Hand-over note, after the visit to a supplier of handling units for packing machines

They want a two-axis packing robot to sell on to builders of carton packers. It lifts pillow bags off a conveyor and lays them in cartons, moving in one upright plane. They expect 300 a year.

**Work.** 3 kg at the tool face, gripper and bag together, anywhere in a window 1000 mm wide and 360 mm high. 100 picks a minute on the usual cycle: 25 mm up, 305 across, 25 down, and back. Repeatability 0.2 mm. The tool stays level within half a degree. Grippers are often wider than the robot's own foot, so nothing may hang below the tool face.

**Room and mass.** Parked, with no cell cables plugged in: 1200 mm wide, 500 deep, 1100 high. No more than 50 kg, since two fitters lift it into place.

**Fitting.** It hangs under the packer's frame on four M12 bolts at 164 x 140 mm, with two 8 mm dowels 164 apart on the pattern's centre line. The tool has a 56 mm spigot, four M6 on a 55 mm square and a 6 mm dowel 35 mm from the centre. A packer builder's fitter must be able to swap a robot without shims, unplug every lead and find the zero again with hand tools.

**Supply.** 220 V single phase, 2000 W. Controller and servo drives stand in the packer's cabinet.

**Surroundings.** A packing hall up to 25 °C, with crumbs and film dust. It is wiped down, never hosed. If power fails, the load must not drop. A jam or a leaning person may push the tool sideways, out of its plane, with 300 N; nothing may stay bent.

**Our side.** An ordinary machinery maker's shop: assembly, welding, sheet metal, lathes and machining centres. Outside suppliers do castings, forgings, mouldings, extrusions, gears, composites, grinding and coating.

---

**What a hundred picks a minute asks**

One cycle takes 0.6 s, so each 305 mm crossing has about 0.3 s. With a smooth motion the peak acceleration is 2π × 0.305 / 0.3² = 21 m/s². Every kilogram that travels costs 21 N, so the motors should stay at home.

That decides the layout. A gantry would carry its lifting axis along the beam, and a servo of the size I need weighs 3.6 kg, more than the payload; its cables would flex on every pick. A three-armed delta keeps its motors still, but one arm would swing fore and aft, and 500 mm of depth has no room for that. I choose two driven arms in one plane, whose forearms meet at a platform.

The shoulders stand 195 mm apart, the upper arms are 425 and the forearms 900. In the window the wrists lie 690 to 1050 below the shoulders. At its far lower corner the shoulder-to-wrist distance is 1198 mm and the elbow opens to 126°. An 800 mm forearm would open it to 155° there, with about half the leverage on the tool. The window needs arm angles from 29.6° above level to 81.2° below, and I set the controller's limits at 30° and 85°.

**Keeping the tool level**

A third motor at the wrist would level the tool, but it would ride along. Instead each side gets two parallelograms in series: a tie rod from the base to a bell crank on the elbow, then an outer rod from the crank to the platform.

A parallelogram loses its grip when its sides line up, so the pin positions matter. With the tie pin straight above the shoulder, only 5° would be left at the lower limit. I put it 58 mm outboard and 123 up, and the rod then stays at least 68 mm from the arm's axis. The outer rod's pins lie 60 outboard and 26 down, which keeps 47 mm at the worst place; at the same radius but level with the elbow they would keep 25.

One chain would be enough to fix the tilt. Two share the load and make both sides alike, but they can fight each other. Every pivot is therefore held to 0.05 mm, and the second outer rod is set to length in place.

**Forearms that resist a shove**

Each forearm is a pair of 18 mm carbon tubes, 144 mm apart in depth, with lined ball rod ends. Two loose rods would let the platform swing out of its plane, so two clamped braces, 262 mm from the ends, make a stiff ladder of them. Each rod has a right-hand and a left-hand thread, so turning it sets its length.

The 300 N shove puts 150 N on each forearm. That gives 150 × 900 / 144 = 938 N at each elbow ball, 48 mm outside the bearing cap. A 12 mm shaft then sees 938 × 48 / 170 mm³ = 265 MPa. The nuts' preload of 7.5 kN adds 66. Quenched and tempered 420 stainless yields at 500 MPa or more and takes that; mild steel, at 235, would stay bent. The shaft is clamped fast in the fork, so this load passes through no rolling bearing at the elbow. Only the bell crank turns on one, a sealed double-row 3001.

The upper arm is a 50 x 46 carbon tube bonded into a milled aluminium hub and fork. Eight dog-point screws at each end pin it once the bond has cured.

**Drives and what holds them**

I estimate 88 Nm peak, 58 Nm rms and 180°/s at each shoulder, still to be tested. A 750 W servo of 2.39 Nm with a 35:1 planetary reducer gives 2.39 × 35 × 0.94 = 78 Nm rated, 235 Nm peak and 514°/s. A 400 W motor of 1.27 Nm would give 42 Nm, below the rms need, and so would the larger motor at 20:1, with 45 Nm. I take a reducer with 1 arcmin of backlash, which is 0.12 mm at the elbow.

Seven M6 screws of class 12.9 hold each hub on the output flange: 7 × 14 kN × 0.12 × 0.025 m = 294 Nm by friction, perhaps 275 once bedded in, against 235. Hardened washers spread their load on the aluminium. Eight M5 screws clamp the reducer to the plate and grip 8 × 7 kN × 0.12 × 0.0545 m = 366 Nm.

Both reducers sit in one 20 mm aluminium plate, bored in one set-up. Behind it a bracket of 12 mm steel plate reaches the frame. At 300 a year, laser-cut and welded plate needs no pattern. The mounting face and the front are milled after welding, square within 0.05 in 150. The front plate hangs on four M8 screws and two dowels; friction alone holds 4 × 12.5 kN × 0.12 × 0.089 m = 530 Nm. In an emergency stop the forearms can push along the stroke with 2 × 235 / 0.318 × 0.55 = 810 N, 0.84 m below the screws. That is 680 Nm, and the dowels take the other 150: 1.25 kN each, or 26 MPa in the aluminium, which yields at some 240.

**Heat, dust and leads**

At full rating I reckon on 290 W of losses. A closed cover with 0.64 m² of surface, shedding some 10 W/m²K, would run 45 K above the hall. So a filtered 120 mm fan in the rear panel blows between the motors, and the air leaves through a filter in each side. 70 m³/h carries about 22 W/K, a rise of 13 K. Foam gaskets close both ends of the cover.

Neither motor moves, so none of the robot's own leads flexes. They end at keyed sockets in the rear panel: two for power and brakes, two for encoders, one for the fan. Cover, plate and both power sockets each have their own earth stud, and one outside takes a second conductor from the cabinet.

**Building and swapping it**

The bracket is welded, machined and coated, then takes the plate, rings, reducers and motors. Posts, cover and rear panel follow. Hub, tube and fork are bonded in a jig that sets the 425 mm within 0.05. The arms go on from the front, then tie rods, rear rods, platform and front rods, and on each side the braces and last the outer rod. For service, the panel comes off on four screws, with some 150 mm of slack in the leads. To find zero, a 6 mm pin goes up through the shoulder ring into a slot in the hub, and the arm is level.

**Check against the brief**

- Payload and pace: the torque and speed margins cover 3 kg at 100 picks; to be tested.
- Window, 1000 x 360: met, with 0.4° left to the upper soft limit.
- Repeatability, 0.2 mm: to be tested. Gravity usually keeps the teeth on one flank, but near a lower corner the steep arm is lightly loaded, and its backlash can show. The tool moves 1.17 times as far as that elbow there, which makes 0.124 × 1.17 = 0.145 mm and leaves some 0.05 for all else. The other arm carries the weight and stays on its flank.
- Level, half a degree: four pivot errors of 0.05 on each least lever (47 and 68 mm) add up to 0.41°, and the play of the pins comes on top. It may use up the last 0.09°, so it has to be worked out before release, with closer pins if it doesn't fit. Then to be tested.
- Nothing below the tool face: met. It ends 2 mm under the lowest rod eyes.
- Size: met at 1190 x 499 x 1080 mm. The depth has 1 mm to spare.
- Mass, 50 kg: met by estimate, 42 kg and at most 45; to be weighed.
- Frame and tool patterns: met. The bracket has four M12 holes at 164 x 140 mm and two 8 mm dowel holes 164 apart on the centre line; the platform has a 56 mm bore, four M6 on a 55 mm square and a 6 mm dowel hole 35 mm out.
- Swapping: met for shims, plugs and tools. The pin sets zero within about 0.07°, or 0.5 mm at the elbow, so taught points may need a touch-up.
- Supply: met in work, where the shoulders need at most 2 × 88 Nm × 3.14 rad/s = 550 W. At full rating, 1500 W of shaft power, 290 W of losses and about 30 W for fan and brakes leave 180 W for the cabinet's own losses.
- Hall and dust: filters and gaskets are there; the air flow through three filters is to be tested.
- Power failure: met at rest, where each brake holds 3.2 × 35 = 112 Nm against an estimated 35. In a fast move the cabinet's drives must first slow the arms; to be tested.
- 300 N shove: the elbow shafts bear it if both forearms share it equally. One alone would see 596 MPa and could stay bent, so the sharing must be worked out before release, and a thicker shaft drawn if it is too uneven; the whole arm is to be tested. Above about 160 N the clamped elbow stack opens and shows play until the push ends.

There are three more weak spots, and all of them stay open. There are no hard stops, so the cabinet's drives must have dynamic braking; the holding brakes alone would not stop a fast move in the room there is. Should that braking fail, an arm could run past its limits and throw its load at someone, so before release the front plate needs a buffered stop at each end of each arm's swing. Until then that need is missed. The crank lets the fork swing 5° past each limit, which is only 6.5 mm at 75 mm from the shoulder, where the arm's socket passes the plate. There the motor's peak torque alone presses with 235 / 0.075 = 3.1 kN, and the moving load comes on top. The buffers' strength and travel, their fixing and the load on the reducer's bearings have to be worked out. The controller must keep the arms within 95° of each other, because outside the window an outer rod can meet its crank. Either the crank needs more room there, or that limit a watch independent of the controller. And I expect the two levelling chains to disagree by 0.05 mm as a rule, and by 0.1 in perhaps one robot of twenty; the load this puts on rods and pins is still to be calculated.

design.py (build123d, millimetres) builds the pieces and their assembly, and ends with product, the parts list, where each made piece names the folder of its shop programs. Its other words: bodies: what moves as one, the first standing still; joins: how the copies of a body hold; joints: a tree, each at 0 in the pose drawn; flexible: thin and springy; loops: pins that close a linkage; couples: gears, screws, belts and cables; cables: drawn only; order: each copy with the way it comes from, and how far; show: about six seconds of the product at work; stands: false if it is held, hung or bolted down; mounted: what a wall, door or bench holds; yearly: how many are made in a year; spec: the ratings, loads, sizes and flows of such a product; drives: what moves each axis; tools: tool points with their payload; unit: two parts of one bought reducer or screw; tolerances: datums, sizes and fits that matter, by piece. Part 1 of 3:

FILE: design.py
"""Two-axis parallel packing robot: 3 kg over a window of 1000 x 360 mm.

Two geared servos swing two arms whose forearms meet at a platform. On each side a tie rod,
a bell crank and an outer rod keep the platform level. The arms move in the plane y = 0.
"""
import math

from build123d import *


# Linkage
SIDES = {-1: "left", 1: "right"}
SHOULDER_SPACING = 195
SHOULDER_X = SHOULDER_SPACING / 2
UPPER_ARM, FOREARM = 425, 900
WRIST_X = 20
PAIR_Y = 72  # the two braced rods of a forearm, before and behind the arms' plane
TIE_PIN = (58, 123)  # outboard and up, from the shoulder and from the elbow
LEVEL_PIN = (60, -26)  # outboard and up, from the elbow and from the wrist
ARM_ANGLE = 3  # below level
ARM_LIMITS = (-30, 85)
WRIST_Z = 41  # the tool face is the lowest point
ELBOW_X = SHOULDER_X + UPPER_ARM * math.cos(math.radians(ARM_ANGLE))
ELBOW_Z = WRIST_Z + math.sqrt(FOREARM**2 - (ELBOW_X - WRIST_X) ** 2)
SHOULDER_Z = ELBOW_Z + UPPER_ARM * math.sin(math.radians(ARM_ANGLE))

# Threads and fits
PITCH = {3: 0.5, 4: 0.7, 5: 0.8, 6: 1, 8: 1.25, 10: 1.5}
TAP_DRILL = {3: 2.5, 4: 3.3, 5: 4.2, 6: 5, 8: 6.8, 10: 8.5}
CLEARANCE = {3: 3.4, 4: 4.5, 5: 5.5, 6: 6.6, 8: 9, 10: 11, 12: 13.5}
LEAD_IN, EDGE_BREAK = 0.5, 0.3
DRILL_POINT = 0.3  # of the diameter
PILOT_PLAY, CLOSE_PLAY = 0.04, 0.02
GLUE_GAP = 0.2  # on the diameter
DOWEL_D, DOWEL_PRESS, DOWEL_SLIP = 6, 0.02, 0.03

# Front plate; heights count from the shoulders
PLATE_W, PLATE_H, PLATE_R, PLATE_EDGE = 400, 305, 20, 1
PLATE_T = 20
PLATE_Y, PLATE_TOP = 65, 190
PLATE_BACK, PLATE_MID = PLATE_Y + PLATE_T, PLATE_TOP - PLATE_H / 2
CORNER_X, CORNER_Z = PLATE_W / 2 - 18, PLATE_H / 2 - 18
CORNERS = [(i * CORNER_X, PLATE_MID + k * CORNER_Z) for k in (1, -1) for i in (-1, 1)]
BRACKET_SCREWS = [(i * 85, z) for z in (PLATE_MID + CORNER_Z, PLATE_MID + CORNER_Z - 50) for i in (-1, 1)]
PLATE_CBORE_D, PLATE_CBORE_DEEP = 14, 8.5
BRACKET_DOWELS, DOWEL_DEEP = [(-60, 135), (60, 135)], 8
EARTH_AT, EARTH_THREAD = (0, 70), 10
ANCHORS = [(s * (SHOULDER_X + TIE_PIN[0]), TIE_PIN[1]) for s in SIDES]
ANCHOR_PILOT, ANCHOR_PILOT_L, ANCHOR_BORE_DEEP = 14, 11, 12.5
SPOT_D, SPOT_DEEP = 24, 0.5  # bare seats for the anchor post and its washer
MASK_MARGIN, EARTH_SPOT_D = 0.5, 14  # every clamped face is masked from the powder coat, this far past what lies on it; so is each earth point

# Top bracket
BRACKET_W, BRACKET_TOP = 205, 270
BRACKET_PLATE, BRACKET_SKIM, BRACKET_BOTTOM, BRACKET_DEPTH = 12, 1, 100, 190
BRACKET_T = BRACKET_PLATE - BRACKET_SKIM  # face and top are milled after welding
BRACKET_EDGE = BRACKET_TOP - 2  # the face ends under the mounting plane, so that this lies on the top alone; the step takes the outer weld
BRACKET_SQUARE = (0.05, 150)  # the front to the mounting plane: within so much, over that length
MOUNT_X, MOUNT_Y, MOUNT_PITCH, MOUNT_DOWEL_D = 82, 98, 140, 8  # four M12 and two dowels in the packer's frame
MOUNT_HOLES = [(i * MOUNT_X, MOUNT_Y + k * MOUNT_PITCH / 2) for i in (-1, 1) for k in (-1, 1)]
MOUNT_DOWELS = [(i * MOUNT_X, MOUNT_Y) for i in (-1, 1)]
RIB_X, RIB_H, RIB_L, RIB_TOE, RIB_SNIPE = 50, 60, 170, 12, 10

# Rear cover: a welded sleeve, held between two gaskets by the connector panel
SHEET, BEND_R, COVER_PLAY, PANEL_RIM, PANEL_RIM_R = 2, 2, 1, 20, 4
POST_W, POST_L, POST_THREAD = 16, 300, 18
POSTS_W, POSTS_H = 2 * CORNER_X + POST_W, 2 * CORNER_Z + POST_W
PANEL_Y = PLATE_BACK + POST_L
PANEL_FLAT = (PLATE_W - 2 * (SHEET + BEND_R), PLATE_H - 2 * (SHEET + BEND_R))
GASKET_T, GASKET_SQUEEZE, GASKET_W, GASKET_R = 4, 1.3, 6, 10
GASKET_GAP = GASKET_T - GASKET_SQUEEZE
COVER_Y, COVER_L = PLATE_BACK + GASKET_GAP, POST_L - 2 * GASKET_GAP
COVER_W, COVER_LEG = POSTS_W + 2 * (COVER_PLAY + SHEET), POSTS_H / 2 + COVER_PLAY + SHEET
NOTCH_W = BRACKET_W + 2 * GASKET_GAP
NOTCH_R = 2

# Receptacles and earth points in the panel. No receptacle can turn: those for power have a screwed flange, the others a flat
PORT_Z, PORT_TAIL, PORT_PLAY = -60, 14, 0.5
POWER_PORTS = [(s * 150, PORT_Z) for s in SIDES]
ENCODER_PORTS, FAN_PORT = [(s * 50, PORT_Z) for s in SIDES], (100, PORT_Z)
POWER_TAIL, POWER_FLANGE, POWER_FLANGE_T, POWER_PITCH, CLINCH_D = 20, 28, 3, 22.6, 4.2  # standard M23 square flange, four M3
POWER_SCREWS = [(i * POWER_PITCH / 2, k * POWER_PITCH / 2) for i in (-1, 1) for k in (-1, 1)]
POWER_NUTS = [(x + u, z + v) for x, z in POWER_PORTS for u, v in POWER_SCREWS]
ENCODER_THREAD, PORT_PITCH, PORT_FLAT, PORT_FLAT_PLAY = 16, 1.5, 7, 0.2
EARTH_STUD_D, EARTH_STUD_L, EARTH_WASHER_T, LUG_T, COVER_EARTH = 5, 15, 0.6, 1, (0, 240)
PANEL_EARTHS = [(14, -65), (-14, -65), *[(x, 45) for x, _ in POWER_PORTS]]  # a stud for each lead: from the cover, the plate and the two power receptacles
OUTSIDE_EARTH = (-100, PORT_Z)

# Cooling: a fan in the panel blows filtered air between the motors, and it leaves beside each reducer
# Some 70 m3/h carry off the drives' 290 W at full rating with a rise of 13 K.
FAN_W, FAN_T, FAN_PITCH, FAN_BORE, FAN_HUB = 120, 25, 105, 116, 45  # standard fan frame 120
FILTER_W, FILTER_T, FILTER_SEAT, FILTER_SLOT = 124, 10, 3, 5
FAN_AT, FAN_SOCKET = (0, PLATE_MID), 12
OUTLET_Y, OUTLET_Z = 75, 80  # in the lower cover's sides, from its front edge and its underside
FAN_SCREWS = [(i * FAN_PITCH / 2, k * FAN_PITCH / 2) for i in (-1, 1) for k in (-1, 1)]
VENT_HOLES = [([(0, 0)], FAN_BORE), (FAN_SCREWS, CLEARANCE[4])]
PANEL_HOLES = [(CORNERS, CLEARANCE[8]), (POWER_PORTS, POWER_TAIL + PORT_PLAY), (POWER_NUTS, CLINCH_D), ([*PANEL_EARTHS, OUTSIDE_EARTH], EARTH_STUD_D),
               *[([(FAN_AT[0] + u, FAN_AT[1] + v) for u, v in places], diameter) for places, diameter in VENT_HOLES]]

# Planetary reducer, frame 90, output flange after ISO 9409-1; z runs forward from its mounting face
REDUCER_PILOT, REDUCER_FLANGE, REDUCER_FLANGE_T, REDUCER_PCD = 90, 118, 7, 109
REDUCER_NOSE, REDUCER_BODY, REDUCER_BACK = 80, 95, -62
OUTPUT_D, OUTPUT_Z, OUTPUT_PCD, OUTPUT_RECESS = 63, 30, 50, 31.5
OUTPUT_BEARING, OUTPUT_BEARING_Z = (50, 72, 15), (0, -39)  # 32910, tapered rollers
INPUT_BEARING, INPUT_BEARING_Z = (30, 42, 7), -70  # 6806
SEAL_D, SEAL_W, SEAL_Z, SEAL_LIP = 75, 6, 17, 0.7
EIGHT = [45 * (k + 0.5) for k in range(8)]
FIRST_STAGE = dict(module=0.6, sun=18, ring=108, planets=3, z=-59, width=11)
SECOND_STAGE = dict(module=0.8, sun=20, ring=80, planets=4, z=-20, width=16)
FIRST_RATIO, SECOND_RATIO = (1 + stage["ring"] / stage["sun"] for stage in (FIRST_STAGE, SECOND_STAGE))
PLANET_PIN, MESH_GAP = 8, 0.2
COLLET_D, COLLET_W, COLLET_Z, COLLET_SCREW_X, COLLET_SEAT, ACCESS_D = 44, 16, -84, 15.5, 6, 10
MOTOR_Z = -100

# Servo motor, frame 80; z runs forward from its flange
MOTOR_W, MOTOR_FLANGE_T, MOTOR_PILOT, MOTOR_PCD, MOTOR_SHAFT, MOTOR_SHAFT_L = 80, 8, 70, 90, 19, 35
MOTOR_FRAME_L, MOTOR_L = 138, 165
STATOR_D, ROTOR_D, AIR_GAP, STACK_Z, STACK_L = 72, 42, 0.5, -78, 50
FRONT_BEARING, FRONT_BEARING_Z = (20, 47, 14), -16  # 6204
REAR_BEARING, REAR_BEARING_Z = (15, 35, 11), -99  # 6202
BRAKE_D, BRAKE_Z, BRAKE_L, BRAKE_DISC_Z = 70, -134, 33, -108
ENCODER_D, ENCODER_L, ENCODER_SHAFT = 42, 20, 9
POWER_SOCKET, ENCODER_SOCKET = (23, -100), (17, -151)  # M23 and M17 circular connectors: thread, place
SOCKET_H, PLUG_GRIP, POWER_PLUG_L, ENCODER_PLUG_L = 16, 8, 46, 36
MOTOR_TORQUE, MOTOR_RPM, OVERLOAD, EFFICIENCY = 2.39, 3000, 3, 0.94

# Shoulder ring and hub
RING_D, RING_T, RING_R = 125, 25, 4
RING_BORE, RING_THROAT, RING_LIP, RING_PILOT, RING_THREAD = 82, 72, 15, 4, 15
RING_DOWEL, RING_DOWEL_DEEP = (0, REDUCER_PCD / 2), 10
HUB_D, HUB_FRONT, HUB_BACK, HUB_BLEND = 92, 37, -38, 5
HUB_NECK, HUB_SEAT, HUB_SPIGOT = 70, OUTPUT_Z - PLATE_BACK, 4
HUB_POCKET_D, HUB_FLOOR, HUB_RIB, HUB_POCKET_R = 80, -28, 6, 8.5
HUB_WASHER_T = 1.6  # hardened, to spread the load of the 12.9 screws over the aluminium
HUB_MOUTH = 100
HUB_CAP_T, HUB_CAP_SCREW_X, HUB_CAP_THREAD, HUB_CAP_SINK = 3, 21, 8, 6.8
# Mastering: with the arm level, a gauge pin goes up through the ring into a slot in the hub's neck, and the arm's weight lays one flank on it
ZERO_PIN_D, RING_ZERO_Z = 6, 17
ZERO_SLOT_PLAY, ZERO_SLOT_DEEP, ZERO_SLOT_ROOM = 0.04, 10, 2  # the room, along the shoulder's axis, takes up the stack of plate and reducer
ZERO_SLOT_W = ZERO_PIN_D + ZERO_SLOT_PLAY
HUB_ZERO_Z = RING_ZERO_Z - PLATE_Y
ZERO_SLOT_END = HUB_ZERO_Z + ZERO_PIN_D / 2 + ZERO_SLOT_ROOM

# Upper arm
ARM_TUBE_D, SOCKET_D = 50, 62
ARM_TUBE_WALL, SOCKET_DEEP = 2, 52
ARM_TUBE_SHORT = 1  # of the fork's floor, so that the bonding jig sets the arm's length
SET_SCREWS = (15, 37)  # from the socket's mouth, four to a ring
SET_SCREW_L = 10  # ISO 4028 M5; its end stands a little proud of the socket
DOG_D, DOG_L, DOG_PLAY = 3.5, 2.5, 0.1
FORK_MOUTH, FORK_H, FORK_W = 118, 47, 40
FORK_FLAT, FORK_FACE_RAMP, FORK_EDGE_RAMP, FORK_BLEND = 30, 53, 62, 11
FORK_SLOT, FORK_SLOT_END, FORK_SLOT_R = 19, 52, 6.5
ARM_TUBE_FREE = UPPER_ARM - HUB_MOUTH - FORK_MOUTH
ARM_TUBE_L = ARM_TUBE_FREE + 2 * SOCKET_DEEP - ARM_TUBE_SHORT

# Elbow: the shaft is fast in the fork and takes the forearm's side load; only the crank turns on a bearing
ELBOW_BEARING = (12, 28, 12)  # 3001-2RS C3
ELBOW_SEAT = ELBOW_BEARING[1] - 0.025  # P7, for light alloy
CAP_D, CAP_T, CAP_PCD, CAP_ANGLES = 46, 4, 39, (60, 180, 300)
CAP_PILOT, CAP_NOSE = 20, 16
CRANK_T, TONGUE_T = 36, 14
BOSS_T, BOSS_D, BOSS_THROAT = 17, 34, 25
CIRCLIP_T, CIRCLIP_GROOVE_D, CIRCLIP_GROOVE_W = 1.2, 29.4, 1.3  # DIN 472, 28
CRANK_TIP_R, CRANK_LUG_R, CRANK_HUB_R = 11, 12, 20
CRANK_OUTLINE = [(0, 0, CRANK_HUB_R), (*LEVEL_PIN, CRANK_LUG_R), (58, 8, -21), (43, 47, 15), (*TIE_PIN, CRANK_TIP_R), (20, 57, -12)]  # x, y, radius; hollow if negative
CRANK_RELIEF_R, CRANK_STEP_ANGLE = FORK_H / 2 + 2, -6  # the step to the tongue lets the fork swing 5 degrees past the lower limit
CRANK_RELIEF_ANGLE, CRANK_WEB_ANGLE = ARM_LIMITS[0] - 5, 35  # the web on the inner edge is thinned to pass into the fork's slot
CRANK_SLOT_R, CRANK_SLOTS = 50, [(27, 102), (64, -58)]
SPACER_D, SPACER_STEP, SPACER_PLAY = 16, 5, 0.2
SHAFT_PLAY, SHAFT_FLOAT, CENTRE_D = 0.01, 0.5, 3
KEY_W, KEY_DEEP, KEY_DRILL, KEY_DRILL_DEEP, KEY_MOUTH = 5, 5, 5.1, 7, 6.2  # the hexagon socket in each end of the shaft

# Rods
PIN_D, BALL_D, BALL_W, EYE_D, EYE_W, ROD_END_L = 10, 19, 14, 26, 10.5, 48  # rod end POS10EC
PIN_PLAY, PIN_THREAD, RELIEF_D, RELIEF_W = 0.03, 16, 7.7, 3
PIN_PAST_BALL = 15  # two threads stand out of the lock nut
EYE_PLAY = 0.3  # in a slot the ball lies on one cheek, and a bush slides through the other to clamp it
EYE_SLOT = BALL_W + EYE_PLAY
LEVEL_PIN_L = 35  # shoulder screw ISO 7379
BUSH_D, BUSH_PROUD = 13, 0.5
BUSH_L = (CRANK_T - BALL_W) / 2 + BUSH_PROUD
ROD_D, SLEEVE_D, SLEEVE_L, SLEEVE_START, SLEEVE_NOSE_D, SLEEVE_NOSE_L = 18, 25, 60, 34, 16, 11
ROD_WALL, SLEEVE_DEEP, SLEEVE_THREAD = 1.5, 34, 17
CROSS_PIN_D, CROSS_PIN_L, CROSS_PIN_IN = 4, 24, 12
TUBE_START = SLEEVE_START + SLEEVE_L - SLEEVE_DEEP
JAM_NUT_T = 5
POST_D, POST_FLATS, POST_NOSE_D = 18, 16, 14
ANCHOR_D, ANCHOR_FLATS, ANCHOR_CONE, ANCHOR_FLAT_L, ANCHOR_WASHER_T = 22, 19, 4, 12, 2
ANCHOR_L, ANCHOR_GRIP = PLATE_Y + SPOT_DEEP - BALL_W / 2, PLATE_T - 2 * SPOT_DEEP + ANCHOR_WASHER_T

# Braces
BRACE_AT, BRACE_L, BRACE_SPAN, BRACE_T, BRACE_R = 262, 34, 160, 25, 5
BRACE_SLIT, BRACE_SCREW_X, BRACE_SEAT, BRACE_CBORE_D, BRACE_THREAD = 1, 57, 5.5, 8, 7
BRACE_POCKET, BRACE_FLOOR = (100, 28, 6.5), 3

# Platform; x and z count from midway between the wrists
PLATFORM_TOP, PLATFORM_BOTTOM, PLATFORM_HALF, PLATFORM_FLAT = 10, -36, 60, 40
WING_X, WING_HALF, TIP_X, TIP_TOP, WING_SLOT_X, WING_SLOT_R = 70, 31, 93, -16, 62, 6.5
ARCH_Z, ARCH_TOP_X, ARCH_FOOT_X, ARCH_R, TOOL_FACE_HALF = -15, 40, 64, 9, 34
OPENING_D, TOOL_SQUARE = 56, 55
TOOL_THREAD = 12  # M6, from both faces
TOOL_FACE = -WRIST_Z  # the tool's spacer is a pad in one with the platform, and ends 2 below the outer rods' eyes
TOOL_PAD_L, TOOL_PAD_R, TOOL_DOWEL = 84, 5, (35, 0)
WINDOW_Y, WINDOW_L, WINDOW_W = 40, 74, 10
WING_POCKET_X, WING_POCKET, WING_POCKET_ROOF = 51, (16, 56, 6.5), -6
STUD_COLLAR, STUD_TAIL, STUD_CONE = PAIR_Y - BALL_W / 2 - PLATFORM_HALF, 14, 1

UP = (Align.CENTER, Align.CENTER, Align.MIN)
DOWN = (Align.CENTER, Align.CENTER, Align.MAX)


def polar(diameter, angles):
    return [(diameter / 2 * math.cos(math.radians(a)), diameter / 2 * math.sin(math.radians(a))) for a in angles]


def outline(points, plane=Plane.XY):
    with BuildSketch(plane) as sketch:
        with BuildLine():
            Polyline(*points, close=True)
        make_face()
    return sketch.sketch


def turned(*profiles):
    """The half section of a round piece, from (diameter, z) points."""
    return outline([(d / 2, z) for profile in profiles for d, z in profile], Plane.XZ)


def wrapped(circles):
    """A contour of tangent lines and arcs, anticlockwise round the given circles."""
    tangents = []
    for (ax, ay, ar), (bx, by, br) in zip(circles, circles[1:] + circles[:1]):
        out = math.atan2(by - ay, bx - ax) - math.acos((ar - br) / math.hypot(bx - ax, by - ay))
        tangents.append([(x + r * math.cos(out), y + r * math.sin(out)) for x, y, r in ((ax, ay, ar), (bx, by, br))])
    with BuildSketch() as sketch:
        with BuildLine():
            for (start, end), (following, _) in zip(tangents, tangents[1:] + tangents[:1]):
                Line(start, end)
                TangentArc(end, following, tangent=Vector(end) - Vector(start))
        make_face()
    return sketch.sketch


def bore(diameter, depth):
    """A hole that runs down from each active location."""
    Cylinder(diameter / 2, depth, align=DOWN, mode=Mode.SUBTRACT)


def drill_depth(size, thread):
    return thread + 3 * PITCH[size]


def tapped(size, thread):
    """A blind tapped hole that runs down from each active location."""
    bore(size, thread)
    bore(TAP_DRILL[size], drill_depth(size, thread))


def reamed(diameter, depth):
    """A blind reamed hole that runs down from each active location."""
    bore(diameter, depth)
    bore(round(diameter - 0.2, 1), depth + 1)


def pointed(diameter, depth):
    """The same, reamed down to the drill's point."""
    bore(diameter, depth)
    with Locations((0, 0, -depth)):
        Cone(0, diameter / 2, DRILL_POINT * diameter, align=DOWN, mode=Mode.SUBTRACT)


def add_hex_socket(across, top, depth):
    with BuildSketch(Plane.XY.offset(top)) as socket:
        RegularPolygon(across / 2, 6, major_radius=False)
    extrude(socket.sketch, -depth, mode=Mode.SUBTRACT)


def rims(part, diameter):
    return part.edges().filter_by(GeomType.CIRCLE).filter_by(lambda edge: abs(2 * edge.radius - diameter) < 0.001)


def set_screw_seats(mouth, way=-1):
    """Eight places round a socket that lies along x, each with its z pointing outward."""
    return [Pos(mouth + way * back, 0, 0) * Rot(turn, 0, 0) * Pos(0, 0, SOCKET_D / 2) for back in SET_SCREWS for turn in (0, 90, 180, 270)]


HUB_DOWEL, *HUB_SCREWS = polar(OUTPUT_PCD, EIGHT)
FLIP = Rot(180, 0, 0)
ALONG_X = Rot(0, 90, 0)
ALONG_Y = Rot(-90, 0, 0)


# Base


def make_front_plate():
    """Its face is z = 0, and the shoulders lie on the x axis. Counterbores and the lands of bracket, reducers, rings and posts are bare metal."""
    with BuildPart() as plate:
        with BuildSketch():
            with Locations((0, PLATE_MID)):
                RectangleRounded(PLATE_W, PLATE_H, PLATE_R)
        extrude(amount=-PLATE_T)
        chamfer(plate.edges().filter_by(Plane.XY), PLATE_EDGE)
        with Locations(*[(s * SHOULDER_X, 0) for s in SIDES]):
            bore(REDUCER_PILOT, PLATE_T)
            with Locations(*polar(REDUCER_PCD, EIGHT)):
                bore(CLEARANCE[5], PLATE_T)
            with Locations(RING_DOWEL):
                reamed(DOWEL_D - DOWEL_PRESS, DOWEL_DEEP)
        chamfer(rims(plate, REDUCER_PILOT), LEAD_IN)
        with Locations(*CORNERS, *BRACKET_SCREWS):
            CounterBoreHole(CLEARANCE[8] / 2, PLATE_CBORE_D / 2, PLATE_CBORE_DEEP)
        with Locations(*ANCHORS):
            CounterBoreHole(CLEARANCE[PIN_D] / 2, ANCHOR_PILOT / 2, ANCHOR_BORE_DEEP)
            with Locations(Pos(), Pos(0, 0, -PLATE_T) * FLIP):
                bore(SPOT_D, SPOT_DEEP)
        with Locations(*[Pos(*at, -PLATE_T) * FLIP for at in BRACKET_DOWELS]):
            reamed(DOWEL_D - DOWEL_PRESS, DOWEL_DEEP)
        with Locations(Pos(*EARTH_AT, -PLATE_T) * FLIP):
            tapped(5, EARTH_THREAD)
    return plate.part


def make_bracket_face():
    """After welding its front is milled square to the top."""
    with BuildPart() as face:
        with Locations((0, (BRACKET_EDGE + BRACKET_BOTTOM) / 2)):
            Box(BRACKET_W, BRACKET_EDGE - BRACKET_BOTTOM, BRACKET_T, align=UP)
        with Locations(*BRACKET_SCREWS):
            Hole(8 / 2)
        with Locations(*BRACKET_DOWELS):
            Hole((DOWEL_D + DOWEL_SLIP) / 2)
    return face.part


def bracket_top_blank():
    with BuildSketch() as blank:
        Rectangle(BRACKET_W, BRACKET_DEPTH, align=(Align.CENTER, Align.MIN))
        fillet(blank.vertices().group_by(Axis.Y)[-1], BRACKET_PLATE)
        with Locations(*MOUNT_HOLES):
            Circle(CLEARANCE[12] / 2, mode=Mode.SUBTRACT)
    return blank.sketch


def make_bracket_top():
    """Milled flat and reamed after welding; bolted and dowelled under the packer's frame"""
    with BuildPart() as top:
        extrude(bracket_top_blank(), BRACKET_T)
        with Locations(*MOUNT_DOWELS):
            Hole(MOUNT_DOWEL_D / 2)
    return top.part


def make_bracket_rib():
    """Its corner is sniped to pass the weld between face and top"""
    with BuildPart() as rib:
        extrude(outline([(RIB_SNIPE, 0), (RIB_L, 0), (RIB_L, RIB_TOE), (RIB_TOE, RIB_H), (0, RIB_H), (0, RIB_SNIPE)]), BRACKET_PLATE, dir=(0, 0, 1))
    return rib.part


def make_cover_post():
    with BuildPart() as post:
        Box(POST_L, POST_W, POST_W, align=(Align.MIN, Align.CENTER, Align.CENTER))
        with Locations(ALONG_X * FLIP, Pos(POST_L, 0, 0) * ALONG_X):
            tapped(8, POST_THREAD)
    return post.part


def channel(width, height):
    """The section of a sheet with both edges folded up."""
    with BuildSketch(Plane.XZ) as section:
        Rectangle(width, height, align=(Align.CENTER, Align.MIN))
        fillet(section.vertices().group_by(Axis.Y)[0], BEND_R + SHEET)
        with Locations((0, SHEET)):
            RectangleRounded(width - 2 * SHEET, 2 * height, BEND_R, align=(Align.CENTER, Align.MIN), mode=Mode.SUBTRACT)
    return section.sketch


def cover_notch():
    """It follows the gasket round the bracket."""
    with BuildSketch() as notch:
        RectangleRounded(NOTCH_W, 2 * BRACKET_T, GASKET_GAP)
        Rectangle(COVER_W, 2 * BRACKET_T, align=(Align.CENTER, Align.MAX))
        fillet(notch.vertices().filter_by(lambda v: abs(v.Y) < 0.001 and abs(v.X) < COVER_W / 2 - 1), NOTCH_R)
    return notch.sketch


def make_upper_cover():
    with BuildPart() as cover:
        extrude(channel(COVER_W, COVER_LEG), -COVER_L)
        extrude(cover_notch(), SHEET, mode=Mode.SUBTRACT)
    return cover.part


def make_lower_cover():
    with BuildPart() as cover:
        extrude(channel(COVER_W, COVER_LEG), -COVER_L)
        with Locations(COVER_EARTH):
            Hole(EARTH_STUD_D / 2)
        for places, diameter in VENT_HOLES:
            with Locations(*[Pos(0, OUTLET_Y + u, OUTLET_Z + v) * ALONG_X for u, v in places]):
                Hole(diameter / 2)
    return cover.part


def signal_port_holes():
    with BuildSketch() as holes:
        with Locations(*ENCODER_PORTS, FAN_PORT):
            Circle((ENCODER_THREAD + PORT_PLAY) / 2)
            with Locations((PORT_FLAT + PORT_FLAT_PLAY, 0)):
                Rectangle(ENCODER_THREAD, ENCODER_THREAD, align=(Align.MIN, Align.CENTER), mode=Mode.SUBTRACT)
    return holes.sketch


def make_connector_panel():
    """Its folded rim keeps it flat against the gasket."""
    with BuildPart() as panel:
        with Locations((0, PLATE_MID)):
            Box(*PANEL_FLAT, SHEET, align=UP)
        for width, length, turn in ((PLATE_W, PANEL_FLAT[1], 0), (PLATE_H, PANEL_FLAT[0], 90)):
            extrude(Pos(0, PLATE_MID) * Rot(0, 0, turn) * channel(width, PANEL_RIM), length / 2 - SHEET, both=True)
        fillet(panel.edges().group_by(Axis.Z)[-1].filter_by(lambda edge: edge.length < 2 * SHEET), PANEL_RIM_R)
        for places, diameter in PANEL_HOLES:
            with Locations(*places):
                Hole(diameter / 2)
        extrude(signal_port_holes(), SHEET, mode=Mode.SUBTRACT)
    return panel.part


def gasket_loop():
    with BuildSketch() as loop:
        with Locations((0, PLATE_MID)):
            RectangleRounded(POSTS_W + 2 * GASKET_W, POSTS_H + 2 * GASKET_W, GASKET_R)
            Rectangle(POSTS_W, POSTS_H, mode=Mode.SUBTRACT)
    return loop.sketch


def make_panel_gasket():
    with BuildPart() as gasket:
        extrude(gasket_loop(), GASKET_T)
    return gasket.part


def make_cover_gasket():
    """One closed loop of tape on the plate, laid over the bracket. z = 0 lies on the plate."""
    with BuildPart() as gasket:
        extrude(gasket_loop(), -GASKET_T)
        with Locations((0, PLATE_MID + (POSTS_H + GASKET_W) / 2)):
            Box(BRACKET_W + 2 * GASKET_T, GASKET_W, BRACKET_T + GASKET_T, align=DOWN)
            Box(BRACKET_W, 2 * GASKET_W, BRACKET_T, align=DOWN, mode=Mode.SUBTRACT)
        fillet(gasket.edges().filter_by(Axis.Y).group_by(Axis.Z)[0], GASKET_T)
    return gasket.part


def make_shoulder_ring():
    """It shrouds the reducer's nose and takes the reducer's screws. z = 0 lies on the plate, and is bare metal."""
    with BuildPart() as ring:
        Cylinder(RING_D / 2, RING_T, align=UP)
        fillet(rims(ring, RING_D).sort_by(Axis.Z)[-1], RING_R)
        Cylinder((REDUCER_PILOT - PILOT_PLAY) / 2, RING_PILOT, align=DOWN)
        chamfer(rims(ring, REDUCER_PILOT - PILOT_PLAY).sort_by(Axis.Z)[0], LEAD_IN)
        Hole(RING_THROAT / 2)
        with Locations((0, 0, RING_T - RING_LIP)):
            bore(RING_BORE, RING_T)
        with Locations(*[Pos(*at) * FLIP for at in polar(REDUCER_PCD, EIGHT)]):
            tapped(5, RING_THREAD)
        with Locations(Pos(*RING_DOWEL) * FLIP):
            pointed(DOWEL_D + DOWEL_SLIP, RING_DOWEL_DEEP)
        with Locations(Pos(0, 0, RING_ZERO_Z) * ALONG_Y):
            bore(ZERO_PIN_D, RING_D)
    return ring.part


CENTRE_SLOPE = 1 / (2 * math.tan(math.radians(30)))
CENTRE_HOLE = [(CENTRE_D, 0), (0, CENTRE_D * CENTRE_SLOPE)]
KEY_HOLE = [(KEY_MOUTH, 0), (KEY_DRILL, (KEY_MOUTH - KEY_DRILL) * CENTRE_SLOPE), (KEY_DRILL, KEY_DRILL_DEEP), (0, KEY_DRILL_DEEP + KEY_DRILL / 2 * math.tan(math.radians(20)))]


def threaded_tip(nut, hole=CENTRE_HOLE):
    """A seat, a relief, the M10 thread for a nut that bears at z = nut, and a hole of (diameter, depth) points in the end."""
    seat, end = PIN_D - PIN_PLAY, nut + PIN_PAST_BALL
    start = end - PIN_THREAD
    return [(seat, start - RELIEF_W), (RELIEF_D, start - RELIEF_W), (RELIEF_D, start), (PIN_D, start), (PIN_D, end - 1), (PIN_D - 2, end), *[(d, end - deep) for d, deep in hole]]


def reversed_below(profile):
    return [(d, -z) for d, z in profile[::-1]]


def pivot_post(tail, diameter, length, cone, across, flats):
    """A post that stands on z = 0, carries a rod end on its nose and has two spanner flats."""
    shoulder = [(diameter, 0), (diameter, length - cone), (POST_NOSE_D, length), (PIN_D - PIN_PLAY, length)]
    with BuildPart() as post:
        revolve(turned(reversed_below(tail), shoulder, threaded_tip(length + BALL_W)), Axis.Z)
        with Locations(*[(0, i * (across + diameter) / 2, length) for i in (-1, 1)]):
            Box(diameter, diameter, flats, align=DOWN, mode=Mode.SUBTRACT)
    return post.part


def make_anchor_post():
    """Its pilot locates it in the plate, and a nut behind the plate draws its foot onto bare metal."""
    pilot = ANCHOR_PILOT - CLOSE_PLAY
    tail = [(pilot, 0), (pilot, ANCHOR_PILOT_L - LEAD_IN), (pilot - 2 * LEAD_IN, ANCHOR_PILOT_L), (PIN_D - PIN_PLAY, ANCHOR_PILOT_L), *threaded_tip(ANCHOR_GRIP)]
    return pivot_post(tail, ANCHOR_D, ANCHOR_L, ANCHOR_CONE, ANCHOR_FLATS, ANCHOR_FLAT_L)


def make_platform_stud():
    """It screws in, with thread lock."""
    tail = [(RELIEF_D, 0), (RELIEF_D, RELIEF_W), (PIN_D, RELIEF_W), (PIN_D, STUD_TAIL - 1), (PIN_D - 2, STUD_TAIL), (0, STUD_TAIL)]
    return pivot_post(tail, POST_D, STUD_COLLAR, STUD_CONE, POST_FLATS, STUD_COLLAR)


# Upper arm


def hub_pockets():
    with BuildSketch(Plane.XY.offset(HUB_FLOOR)) as pockets:
        Circle(HUB_POCKET_D / 2)
        Rectangle(HUB_D, HUB_RIB, mode=Mode.SUBTRACT)
        fillet(pockets.vertices().filter_by(lambda v: abs(v.Y) < HUB_RIB), HUB_POCKET_R)
    return pockets.sketch


def zero_slots():
    with BuildSketch(Plane.XY.offset(HUB_SEAT)) as slots:
        with Locations(*polar(HUB_NECK, (90, 270))):
            SlotOverall(2 * ZERO_SLOT_DEEP, ZERO_SLOT_W, rotation=90)
    return slots.sketch


def make_shoulder_hub():
    """The shoulder's axis is z, and the arm runs along x. The neck has a zero slot for the left arm and one for the right."""
    with BuildPart() as hub:
        with Locations((0, 0, HUB_BACK)):
            Cylinder(HUB_D / 2, HUB_FRONT - HUB_BACK, rotation=(0, 0, 180), align=UP)
        with Locations(ALONG_X):
            Cylinder(SOCKET_D / 2, HUB_MOUTH, align=UP)
        fillet(hub.edges().filter_by(lambda edge: edge.geom_type not in (GeomType.LINE, GeomType.CIRCLE)), HUB_BLEND)
        with Locations((0, 0, HUB_BACK)):
            Cylinder(HUB_NECK / 2, HUB_BACK - HUB_SEAT, align=DOWN)
        with Locations((0, 0, HUB_SEAT)):
            Cylinder((OUTPUT_RECESS - PILOT_PLAY) / 2, HUB_SPIGOT, align=DOWN)
        chamfer(hub.edges().group_by(Axis.Z)[0], LEAD_IN)
        extrude(hub_pockets(), HUB_FRONT - HUB_FLOOR, mode=Mode.SUBTRACT)
        with Locations(Pos(HUB_MOUTH, 0, 0) * ALONG_X):
            bore(ARM_TUBE_D + GLUE_GAP, SOCKET_DEEP)
        chamfer(rims(hub, ARM_TUBE_D + GLUE_GAP).sort_by(Axis.X)[-1], LEAD_IN)
        with Locations(*[(*at, HUB_FLOOR) for at in HUB_SCREWS]):
            bore(CLEARANCE[6], HUB_FLOOR - HUB_SEAT)
        with Locations(Pos(*HUB_DOWEL, HUB_SEAT) * FLIP):
            reamed(DOWEL_D - DOWEL_PRESS, DOWEL_DEEP)
        extrude(zero_slots(), ZERO_SLOT_END - HUB_SEAT, mode=Mode.SUBTRACT)
        with Locations(*[(i * HUB_CAP_SCREW_X, 0, HUB_FRONT) for i in (-1, 1)]):
            tapped(3, HUB_CAP_THREAD)
        with Locations(*set_screw_seats(HUB_MOUTH)):
            bore(5, SOCKET_D / 4)
    return hub.part


def make_hub_cap():
    with BuildPart() as cap:
        Cylinder(HUB_D / 2, HUB_CAP_T, align=UP)
        with Locations(*[(i * HUB_CAP_SCREW_X, 0, HUB_CAP_T) for i in (-1, 1)]):
            CounterSinkHole(CLEARANCE[3] / 2, HUB_CAP_SINK / 2, counter_sink_angle=90)
    return cap.part


def make_arm_tube():
    """Roll-wrapped carbon tube, along x. Once the bond has cured it is drilled through the sockets' tapped holes, for the set screws' dog points."""
    with BuildPart() as tube:
        with BuildSketch(Plane.YZ):
            Circle(ARM_TUBE_D / 2)
            Circle(ARM_TUBE_D / 2 - ARM_TUBE_WALL, mode=Mode.SUBTRACT)
        extrude(amount=ARM_TUBE_L)
        with Locations(*set_screw_seats(SOCKET_DEEP), *set_screw_seats(SOCKET_DEEP + ARM_TUBE_FREE, 1)):
            bore(DOG_D, SOCKET_D / 4)
    return tube.part


def fork_side():
    """The fork as seen along the elbow's axis: a round end, and ramps up to the socket."""
    half, full = FORK_H / 2, SOCKET_D / 2 + 1
    ramp = FORK_FLAT + (FORK_EDGE_RAMP - FORK_FLAT) * (full - half) / (SOCKET_D / 2 - half)
    with BuildSketch() as side:
        with BuildLine():
            Polyline((0, half), (FORK_FLAT, half), (ramp, full), (FORK_MOUTH, full), (FORK_MOUTH, -full), (ramp, -full), (FORK_FLAT, -half), (0, -half))
            ThreePointArc((0, -half), (-half, 0), (0, half))
        make_face()
        fillet(side.vertices().filter_by(lambda v: abs(v.X - FORK_FLAT) < 0.001), FORK_BLEND)
    return side.sketch


def fork_plan():
    """The fork as seen from above: two cheeks, and ramps up to the socket."""
    half, full = FORK_W / 2, SOCKET_D / 2 + 1
    ramp = FORK_FLAT + (FORK_FACE_RAMP - FORK_FLAT) * (full - half) / (SOCKET_D / 2 - half)
    edge = [(-FORK_H / 2, half), (FORK_FLAT, half), (ramp, full), (FORK_MOUTH, full)]
    with BuildSketch(Plane.XZ) as plan:
        Polygon(*[(x, -z) for x, z in edge], *edge[::-1], align=None)
        fillet(plan.vertices().filter_by(lambda v: abs(v.X - FORK_FLAT) < 0.001), FORK_BLEND)
        RectangleRounded(2 * FORK_SLOT_END, FORK_SLOT, FORK_SLOT_R, mode=Mode.SUBTRACT)
    return plan.sketch


def make_elbow_fork():
    """The elbow's axis is z, and the socket points along x."""
    with BuildPart() as fork:
        with Locations(Pos(FORK_MOUTH, 0, 0) * ALONG_X):
            Cylinder(SOCKET_D / 2, FORK_MOUTH + FORK_H / 2, rotation=(0, 0, 20), align=DOWN)
            bore(ARM_TUBE_D + GLUE_GAP, SOCKET_DEEP)
        chamfer(fork.edges().group_by(Axis.X)[-1], LEAD_IN)
        extrude(fork_side(), SOCKET_D, both=True, mode=Mode.INTERSECT)
        extrude(fork_plan(), SOCKET_D, both=True, mode=Mode.INTERSECT)
        Hole(CAP_PILOT / 2)
        chamfer(rims(fork, CAP_PILOT).filter_by(lambda edge: abs(edge.arc_center.Z) > FORK_SLOT / 2 + 1), LEAD_IN)
        with Locations(*polar(CAP_PCD, CAP_ANGLES)):
            Hole(3 / 2)
        with Locations(*set_screw_seats(FORK_MOUTH)):
            bore(5, SOCKET_D / 4)
    return fork.part


CHEEK_T = (FORK_W - FORK_SLOT) / 2
CAP_REACH = (FORK_W - ELBOW_BEARING[2]) / 2


def make_bearing_cap():
    """It carries the shaft in the fork's cheek, and its nose clamps the bearing's inner ring; the cheek gives by that ring's tolerance. z = 0 lies on the fork."""
    with BuildPart() as cap:
        Cylinder(CAP_D / 2, CAP_T, align=UP)
        Cylinder((CAP_PILOT - CLOSE_PLAY) / 2, CHEEK_T, align=DOWN)
        chamfer(cap.edges().group_by(Axis.Z)[0] + cap.edges().group_by(Axis.Z)[-1], LEAD_IN)
        Cylinder(CAP_NOSE / 2, CAP_REACH, align=DOWN)
        Hole(ELBOW_BEARING[0] / 2)
        chamfer(rims(cap, ELBOW_BEARING[0]), EDGE_BREAK)
        with Locations(*polar(CAP_PCD, CAP_ANGLES)):
            Hole(CLEARANCE[3] / 2)
    return cap.part


# Elbow


def crank_relief(upper_angle=CRANK_STEP_ANGLE):
    """The room that the fork's cheeks sweep: an arc round the elbow, and a tangent from each end."""
    r, far = CRANK_RELIEF_R, 3 * CRANK_RELIEF_R
    (x0, y0), (x1, y1) = polar(2 * r, [CRANK_RELIEF_ANGLE, upper_angle])
    with BuildSketch() as relief:
        with BuildLine():
            Polyline((x1, y1), (x1 - (far - y1) * y1 / x1, far), (-far, far), (-far, -far), (x0 + (far + y0) * y0 / x0, -far), (x0, y0))
            RadiusArc((x0, y0), (x1, y1), -r)
        make_face()
    return relief.sketch


def make_bell_crank():
    """The elbow's axis is z, x points outboard. Its bearing lies between a shoulder and a circlip. Turned over, it serves the other side."""
    with BuildPart() as crank:
        extrude(wrapped(CRANK_OUTLINE), CRANK_T / 2, both=True)
        for way in (1, -1):
            extrude(Pos(0, 0, way * BOSS_T / 2) * crank_relief(), CRANK_T, dir=(0, 0, way), mode=Mode.SUBTRACT)
            extrude(Pos(0, 0, way * TONGUE_T / 2) * crank_relief(CRANK_WEB_ANGLE), CRANK_T, dir=(0, 0, way), mode=Mode.SUBTRACT)
        Cylinder(BOSS_D / 2, BOSS_T)
        with Locations(*[(*at, EYE_PLAY / 2) for at in CRANK_SLOTS]):
            Cylinder(CRANK_SLOT_R, EYE_SLOT, mode=Mode.SUBTRACT)
        with Locations((0, 0, BOSS_T / 2)):
            CounterBoreHole(BOSS_THROAT / 2, ELBOW_SEAT / 2, (BOSS_T + ELBOW_BEARING[2]) / 2)
        chamfer(rims(crank, ELBOW_SEAT).sort_by(Axis.Z)[-1], EDGE_BREAK)
        with Locations((0, 0, ELBOW_BEARING[2] / 2)):
            Cylinder(CIRCLIP_GROOVE_D / 2, CIRCLIP_GROOVE_W, align=UP, mode=Mode.SUBTRACT)
        with Locations(*[(*at, CRANK_T / 2) for at in (TIE_PIN, LEVEL_PIN)]):
            CounterBoreHole(PIN_D / 2, BUSH_D / 2, CRANK_T / 2)
    return crank.part


def make_pin_bush():
    """It slides in one cheek, so that the levelling pin's nut clamps the ball against the other"""
    with BuildPart() as bush:
        Cylinder((BUSH_D - CLOSE_PLAY) / 2, BUSH_L, align=UP)
        chamfer(rims(bush, BUSH_D - CLOSE_PLAY), EDGE_BREAK)
        Hole(PIN_D / 2)
    return bush.part


SHAFT_BALL = PAIR_Y - BALL_W / 2
SHAFT_STEP = SHAFT_BALL - SPACER_STEP - SHAFT_FLOAT
SHAFT_END = SHAFT_BALL + BALL_W + PIN_PAST_BALL
SPACER_START = FORK_W / 2 + CAP_T
SPACER_L = SHAFT_BALL - SPACER_START


def make_elbow_shaft():
    """Its two nuts draw balls, spacers, caps and inner ring into one stack with the fork. A hexagon key holds it from either end."""
    journal = ELBOW_BEARING[0] - SHAFT_PLAY
    half = [(journal, SHAFT_STEP - LEAD_IN), (journal - 2 * LEAD_IN, SHAFT_STEP), (PIN_D - PIN_PLAY, SHAFT_STEP), *threaded_tip(SHAFT_BALL + BALL_W, KEY_HOLE)]
    with BuildPart() as shaft:
        revolve(turned(reversed_below(half), half), Axis.Z)
        for way in (1, -1):
            add_hex_socket(KEY_W, way * SHAFT_END, way * KEY_DEEP)
    return shaft.part


def make_elbow_spacer():
    with BuildPart() as spacer:
        Cylinder(SPACER_D / 2, SPACER_L, align=UP)
        chamfer(spacer.edges().sort_by(Axis.Z)[-1], (SPACER_D - POST_NOSE_D) / 2)
        Hole((PIN_D + SPACER_PLAY) / 2)
        with Locations(FLIP):
            bore(ELBOW_BEARING[0] + SPACER_PLAY, SPACER_L - SPACER_STEP)
    return spacer.part


# Rods


SLEEVE_NOSE_RISE = (SLEEVE_D - SLEEVE_NOSE_D) / 2
SLEEVE_NOSE_R = (SLEEVE_NOSE_L**2 + SLEEVE_NOSE_RISE**2) / (2 * SLEEVE_NOSE_RISE)


def make_rod_sleeve():
    """The rod end screws into its nose at z = 0, and the tube is bonded in its mouth."""
    with BuildPart() as sleeve:
        with BuildSketch(Plane.XZ):
            with BuildLine():
                Polyline((SLEEVE_D / 2, SLEEVE_NOSE_L), (SLEEVE_D / 2, SLEEVE_L), (0, SLEEVE_L), (0, 0), (SLEEVE_NOSE_D / 2, 0))
                RadiusArc((SLEEVE_NOSE_D / 2, 0), (SLEEVE_D / 2, SLEEVE_NOSE_L), -SLEEVE_NOSE_R)
            make_face()
        revolve(axis=Axis.Z)
        with Locations((0, 0, SLEEVE_L)):
            bore(ROD_D + GLUE_GAP, SLEEVE_DEEP)
        chamfer(sleeve.edges().group_by(Axis.Z)[-1], LEAD_IN)
        Hole(TAP_DRILL[10] / 2)
        with Locations(FLIP):
            bore(PIN_D, SLEEVE_THREAD)
        with Locations(Pos(0, 0, SLEEVE_L - CROSS_PIN_IN) * ALONG_X):
            Hole(CROSS_PIN_D / 2)
    return sleeve.part


def make_left_hand_rod_sleeve():
    """With a left-hand thread at its far end, a rod is set to length by turning it"""
    return make_rod_sleeve()


def rod_tube(centres):
    """Roll-wrapped carbon tube along x, for a rod of that length between its eyes. The cross pins are potted in its holes."""
    length, pin = centres - 2 * TUBE_START, SLEEVE_DEEP - CROSS_PIN_IN
    with BuildPart() as tube:
        with BuildSketch(Plane.YZ):
            Circle(ROD_D / 2)
            Circle(ROD_D / 2 - ROD_WALL, mode=Mode.SUBTRACT)
        extrude(amount=length)
        with Locations((pin, 0), (length - pin, 0)):
            Hole(CLEARANCE[CROSS_PIN_D] / 2)
    return tube.part


def make_tie_tube():
    return rod_tube(UPPER_ARM)


def make_forearm_tube():
    return rod_tube(FOREARM)


def brace_half(with_thread):
    """It spans the paired rods along x; their axes lie in z = 0."""
    with BuildPart() as half:
        with Locations((0, 0, BRACE_SLIT / 2)):
            Box(BRACE_SPAN, BRACE_L, (BRACE_T - BRACE_SLIT) / 2, align=UP)
        fillet(half.edges().filter_by(Axis.Y).group_by(Axis.Z)[-1], BRACE_R)
        with Locations(*[Pos(i * PAIR_Y, 0, 0) * ALONG_Y for i in (-1, 1)]):
            Hole(ROD_D / 2)
        with BuildSketch():
            RectangleRounded(*BRACE_POCKET)
        extrude(amount=BRACE_T / 2 - BRACE_FLOOR, mode=Mode.SUBTRACT)
        if with_thread:
            with Locations(*[Pos(i * BRACE_SCREW_X, 0, BRACE_SLIT / 2) * FLIP for i in (-1, 1)]):
                tapped(4, BRACE_THREAD)
        else:
            with Locations(*[(i * BRACE_SCREW_X, 0, BRACE_T / 2) for i in (-1, 1)]):
                CounterBoreHole(CLEARANCE[4] / 2, BRACE_CBORE_D / 2, BRACE_T / 2 - BRACE_SEAT)
    return half.part


def make_inner_brace():
    return brace_half(with_thread=True)


def make_outer_brace():
    return brace_half(with_thread=False)


# Platform

LUG_X, LUG_Z = WRIST_X + LEVEL_PIN[0], LEVEL_PIN[1]
TOOL_HOLES = [(i * TOOL_SQUARE / 2, k * TOOL_SQUARE / 2) for i in (-1, 1) for k in (-1, 1)]


def mirrored(points):
    return points + [(-x, y) for x, y in points[::-1]]


def platform_side():
    return outline(mirrored([(TIP_X, PLATFORM_BOTTOM), (TIP_X, TIP_TOP), (PLATFORM_FLAT, PLATFORM_TOP)]), Plane.XZ)


def platform_plan():
    quarter = [(TIP_X, WING_HALF), (WING_X, WING_HALF), (PLATFORM_FLAT, PLATFORM_HALF)]
    with BuildSketch() as plan:
        Polygon(*mirrored([(x, -y) for x, y in quarter[::-1]] + quarter), align=None)
        with Locations(*[(i * TIP_X, -EYE_PLAY / 2) for i in (-1, 1)]):
            RectangleRounded(2 * (TIP_X - WING_SLOT_X), EYE_SLOT, WING_SLOT_R, mode=Mode.SUBTRACT)
    return plan.sketch


def platform_arch():
    with BuildSketch(Plane.XZ) as arch:
        Polygon(*mirrored([(ARCH_FOOT_X, PLATFORM_BOTTOM), (ARCH_TOP_X, ARCH_Z)]), align=None)
        fillet(arch.vertices().group_by(Axis.Y)[-1], ARCH_R)
    return arch.sketch


def tool_pad():
    with BuildSketch(Plane.XY.offset(TOOL_FACE)) as pad:
        RectangleRounded(TOOL_PAD_L, 2 * TOOL_FACE_HALF, TOOL_PAD_R)
    return pad.sketch

def make_platform():
    """A tool of any width lies on the pad, on four M6. The bored opening centres it, and a dowel clocks it."""
    with BuildPart() as platform:
        extrude(platform_side(), PLATFORM_HALF, both=True)
        extrude(platform_plan(), 2 * PLATFORM_HALF, both=True, mode=Mode.INTERSECT)
        for way in (1, -1):
            extrude(Pos(0, way * TOOL_FACE_HALF, 0) * platform_arch(), PLATFORM_HALF, dir=(0, way, 0), mode=Mode.SUBTRACT)
        with Locations(*[(i * TIP_X, k * (CRANK_T / 2 + WING_HALF / 2), 0) for i in (-1, 1) for k in (-1, 1)]):
            Box(2 * (TIP_X - WING_X), WING_HALF, 2 * PLATFORM_HALF, mode=Mode.SUBTRACT)
        extrude(tool_pad(), PLATFORM_BOTTOM - TOOL_FACE)
        Hole(OPENING_D / 2)
        with BuildSketch():
            with Locations((0, WINDOW_Y), (0, -WINDOW_Y)):
                SlotOverall(WINDOW_L, WINDOW_W)
        extrude(amount=PLATFORM_HALF, both=True, mode=Mode.SUBTRACT)
        with BuildSketch(Plane.XY.offset(PLATFORM_BOTTOM)):
            with Locations((WING_POCKET_X, 0), (-WING_POCKET_X, 0)):
                RectangleRounded(*WING_POCKET)
        extrude(amount=WING_POCKET_ROOF - PLATFORM_BOTTOM, mode=Mode.SUBTRACT)
        with Locations(*[Pos(*at, PLATFORM_TOP) for at in TOOL_HOLES], *[Pos(*at, TOOL_FACE) * FLIP for at in TOOL_HOLES]):
            tapped(6, TOOL_THREAD)
        with Locations(Pos(*TOOL_DOWEL, TOOL_FACE) * FLIP):
            reamed(DOWEL_D, DOWEL_DEEP)
        with Locations(*[Pos(i * WRIST_X, k * PLATFORM_HALF, 0) * Rot(-90 * k, 0, 0) for i in (-1, 1) for k in (-1, 1)]):
            bore(PIN_D, PLATFORM_HALF - WINDOW_Y)
        with Locations(*[Pos(i * LUG_X, -CRANK_T / 2, LUG_Z) * ALONG_Y * FLIP for i in (-1, 1)]):
            CounterBoreHole(PIN_D / 2, BUSH_D / 2, CRANK_T / 2)
    return platform.part


# Bought: the reducer. Its gears are drawn as their pitch cylinders


def tube_ring(inside, outside, length, z=0):
    with BuildPart() as ring:
        with BuildSketch(Plane.XY.offset(z)):
            Circle(outside / 2)
            Circle(inside / 2, mode=Mode.SUBTRACT)
        extrude(amount=length)
    return ring.part


def bearing_rings(inside, outside, width):
    split = inside + 0.32 * (outside - inside)
    return tube_ring(inside, split, width), tube_ring(split + 0.1, outside, width)


def pitch_d(stage, gear):
    return stage["module"] * ((stage["ring"] - stage["sun"]) / 2 if gear == "planet" else stage[gear])


def planet_places(stage):
    return polar(pitch_d(stage, "sun") + pitch_d(stage, "planet"), [360 / stage["planets"] * k for k in range(stage["planets"])])


def make_planet(stage):
    return tube_ring(PLANET_PIN, pitch_d(stage, "planet") - MESH_GAP, stage["width"], stage["z"])


def make_reducer_housing():
    """Both ring gears are cut in it."""
    race, (front, rear), nose = OUTPUT_BEARING[1], OUTPUT_BEARING_Z, SEAL_Z + SEAL_W + 1
    first, second, shoulder = pitch_d(FIRST_STAGE, "ring"), pitch_d(SECOND_STAGE, "ring"), rear + OUTPUT_BEARING[2]
    outside = [(REDUCER_NOSE, nose), (REDUCER_NOSE, 10), (REDUCER_PILOT - 1, 10), (REDUCER_PILOT, 9.5), (REDUCER_PILOT, 0), (REDUCER_FLANGE, 0), (REDUCER_FLANGE, -REDUCER_FLANGE_T), (REDUCER_BODY, -REDUCER_FLANGE_T), (REDUCER_BODY, REDUCER_BACK)]
    inside = [(first, REDUCER_BACK), (first, rear), (race, rear), (race, shoulder), (second, shoulder), (second, front), (race, front), (race, SEAL_Z), (SEAL_D, SEAL_Z), (SEAL_D, nose)]
    with BuildPart() as housing:
        revolve(turned(outside, inside), Axis.Z)
        with Locations(*polar(REDUCER_PCD, EIGHT)):
            bore(CLEARANCE[5], REDUCER_FLANGE_T)
    return housing.part


def make_output_seal():
    """A radial lip seal, drawn with its lip free."""
    back, web, face = SEAL_Z, SEAL_Z + SEAL_W - 1.5, SEAL_Z + SEAL_W
    with BuildPart() as seal:
        revolve(turned([(SEAL_D, back), (SEAL_D, face), (OUTPUT_D + 1, face), (OUTPUT_D - 2 * SEAL_LIP, back + 2), (OUTPUT_D - 2 * SEAL_LIP, back + 1), (OUTPUT_D + 1, back),
                        (OUTPUT_D + 4, back), (OUTPUT_D + 4, web), (SEAL_D - 3, web), (SEAL_D - 3, back)]), Axis.Z)
    return seal.part


def make_output_carrier():
    """The output flange, in one with the second stage's planet cage."""
    journal, (front, rear), width = OUTPUT_BEARING[0], OUTPUT_BEARING_Z, OUTPUT_BEARING[2]
    stage, cage, hollow = SECOND_STAGE, pitch_d(SECOND_STAGE, "ring") - 7, pitch_d(SECOND_STAGE, "sun") + 4
    outside = [(OUTPUT_D, OUTPUT_Z), (OUTPUT_D, front + width + 1), (journal + 6, front + width + 1), (journal + 6, front + width), (journal, front + width), (journal, front), (cage, front), (cage, rear + width), (journal, rear + width), (journal, rear)]
    inside = [(hollow, rear), (hollow, front), (0, front), (0, OUTPUT_Z - 6), (OUTPUT_RECESS, OUTPUT_Z - 6), (OUTPUT_RECESS, OUTPUT_Z)]
    with BuildPart() as carrier:
        revolve(turned(outside, inside), Axis.Z)
        with Locations(*[(*at, stage["z"] + stage["width"] / 2) for at in planet_places(stage)]):
            Cylinder(pitch_d(stage, "planet") / 2 + 1, stage["width"] + 0.4, mode=Mode.SUBTRACT)
            Cylinder(PLANET_PIN / 2, stage["width"] + 2)
        with Locations(*[(*at, OUTPUT_Z) for at in HUB_SCREWS]):
            bore(6, 13)
        with Locations((*HUB_DOWEL, OUTPUT_Z)):
            bore(DOWEL_D + DOWEL_SLIP, 9)
    return carrier.part


def make_first_carrier():
    """The first stage's planet carrier, in one with the second stage's sun."""
    stage, web = FIRST_STAGE, FIRST_STAGE["z"] + FIRST_STAGE["width"] + 0.2
    with BuildPart() as carrier:
        with Locations((0, 0, web)):
            Cylinder(pitch_d(stage, "ring") / 2 - 6, OUTPUT_BEARING_Z[1] - 1 - web, align=UP)
            Cylinder((pitch_d(SECOND_STAGE, "sun") - MESH_GAP) / 2, SECOND_STAGE["z"] + SECOND_STAGE["width"] - web, align=UP)
            with Locations(*planet_places(stage)):
                Cylinder(PLANET_PIN / 2, stage["width"] + 0.2, align=DOWN)
    return carrier.part


def make_input_pinion():
    """The first sun, with the slit collet that grips the motor's shaft."""
    sun, back, tip = pitch_d(FIRST_STAGE, "sun") - MESH_GAP, COLLET_Z - COLLET_W / 2, FIRST_STAGE["z"] + FIRST_STAGE["width"] - 0.5
    floor, journal = MOTOR_Z + MOTOR_SHAFT_L + 1, INPUT_BEARING[0]
    with BuildPart() as pinion:
        revolve(turned([(0, tip), (sun, tip), (sun, REDUCER_BACK + 1), (journal, REDUCER_BACK + 1), (journal, back + COLLET_W), (COLLET_D, back + COLLET_W), (COLLET_D, back), (MOTOR_SHAFT, back), (MOTOR_SHAFT, floor), (0, floor)]), Axis.Z)
        with Locations((0, 0, back)):
            Box(COLLET_D, 1.5, COLLET_W + 4, align=(Align.MIN, Align.CENTER, Align.MIN), mode=Mode.SUBTRACT)
        with Locations(Pos(COLLET_SCREW_X, COLLET_SEAT, COLLET_Z) * ALONG_Y):
            Cylinder(4.5, COLLET_D, align=UP, mode=Mode.SUBTRACT)
            bore(CLEARANCE[5], COLLET_SEAT)
            bore(5, COLLET_D)
    return pinion.part


MOTOR_SCREWS = polar(MOTOR_PCD, (45, 135, 225, 315))


def make_motor_adapter():
    with BuildPart() as adapter:
        with BuildSketch(Plane.XY.offset(MOTOR_Z)):
            RectangleRounded(MOTOR_W, MOTOR_W, 6)
        extrude(amount=REDUCER_BACK - MOTOR_Z - 6)
        with Locations((0, 0, REDUCER_BACK)):
            Cylinder(REDUCER_BODY / 2, 6, align=DOWN)
        Hole(INPUT_BEARING[1] / 2)
        with Locations(Pos(0, 0, MOTOR_Z) * FLIP):
            bore(MOTOR_PILOT, 4)
            bore(COLLET_D + 10, INPUT_BEARING_Z - MOTOR_Z - 2)
            with Locations(*MOTOR_SCREWS):
                bore(6, 15)
        with Locations(Pos(COLLET_SCREW_X, MOTOR_W / 2, COLLET_Z) * ALONG_Y):
            bore(ACCESS_D, MOTOR_W / 2)
    return adapter.part


def make_access_plug():
    with BuildPart() as plug:
        Cylinder(ACCESS_D / 2 + 2, 1.5, align=UP)
        Cylinder(ACCESS_D / 2, 6, align=DOWN)
    return plug.part


# Bought: the servo motor


def motor_section(z):
    """Its corners are fluted for the key that tightens the flange screws."""
    with BuildSketch(Plane.XY.offset(z)) as section:
        Rectangle(MOTOR_W, MOTOR_W)
        with Locations(*[(i * MOTOR_W / 2, k * MOTOR_W / 2) for i in (-1, 1) for k in (-1, 1)]):
            RectangleRounded(30, 30, 7, mode=Mode.SUBTRACT)
    return section.sketch


def add_socket(thread, z):
    with Locations(Pos(0, MOTOR_W / 2, z) * ALONG_Y):
        Box(thread + 3, thread + 3, 4, align=UP)
        Cylinder(thread / 2, SOCKET_H, align=UP)


def make_motor_frame():
    front, rear, room = FRONT_BEARING[1], REAR_BEARING[1], REAR_BEARING_Z + REAR_BEARING[2]
    with BuildPart() as frame:
        with BuildSketch():
            RectangleRounded(MOTOR_W, MOTOR_W, 6)
            with Locations(*MOTOR_SCREWS):
                Circle(CLEARANCE[6] / 2, mode=Mode.SUBTRACT)
        extrude(amount=-MOTOR_FLANGE_T)
        extrude(motor_section(-MOTOR_FLANGE_T), MOTOR_FLANGE_T - MOTOR_FRAME_L)
        Cylinder(MOTOR_PILOT / 2, 3, align=UP)
        add_socket(*POWER_SOCKET)
        seat = FRONT_BEARING_Z + FRONT_BEARING[2]
        revolve(turned([(0, 3), (22, 3), (22, seat + 1), (front - 8, seat + 1), (front - 8, seat), (front, seat), (front, FRONT_BEARING_Z), (STATOR_D, FRONT_BEARING_Z), (STATOR_D, room), (rear, room), (rear, REAR_BEARING_Z),
                        (BRAKE_D, REAR_BEARING_Z), (BRAKE_D, BRAKE_Z), (18, BRAKE_Z), (18, -MOTOR_FRAME_L), (0, -MOTOR_FRAME_L)]), Axis.Z, mode=Mode.SUBTRACT)
    return frame.part
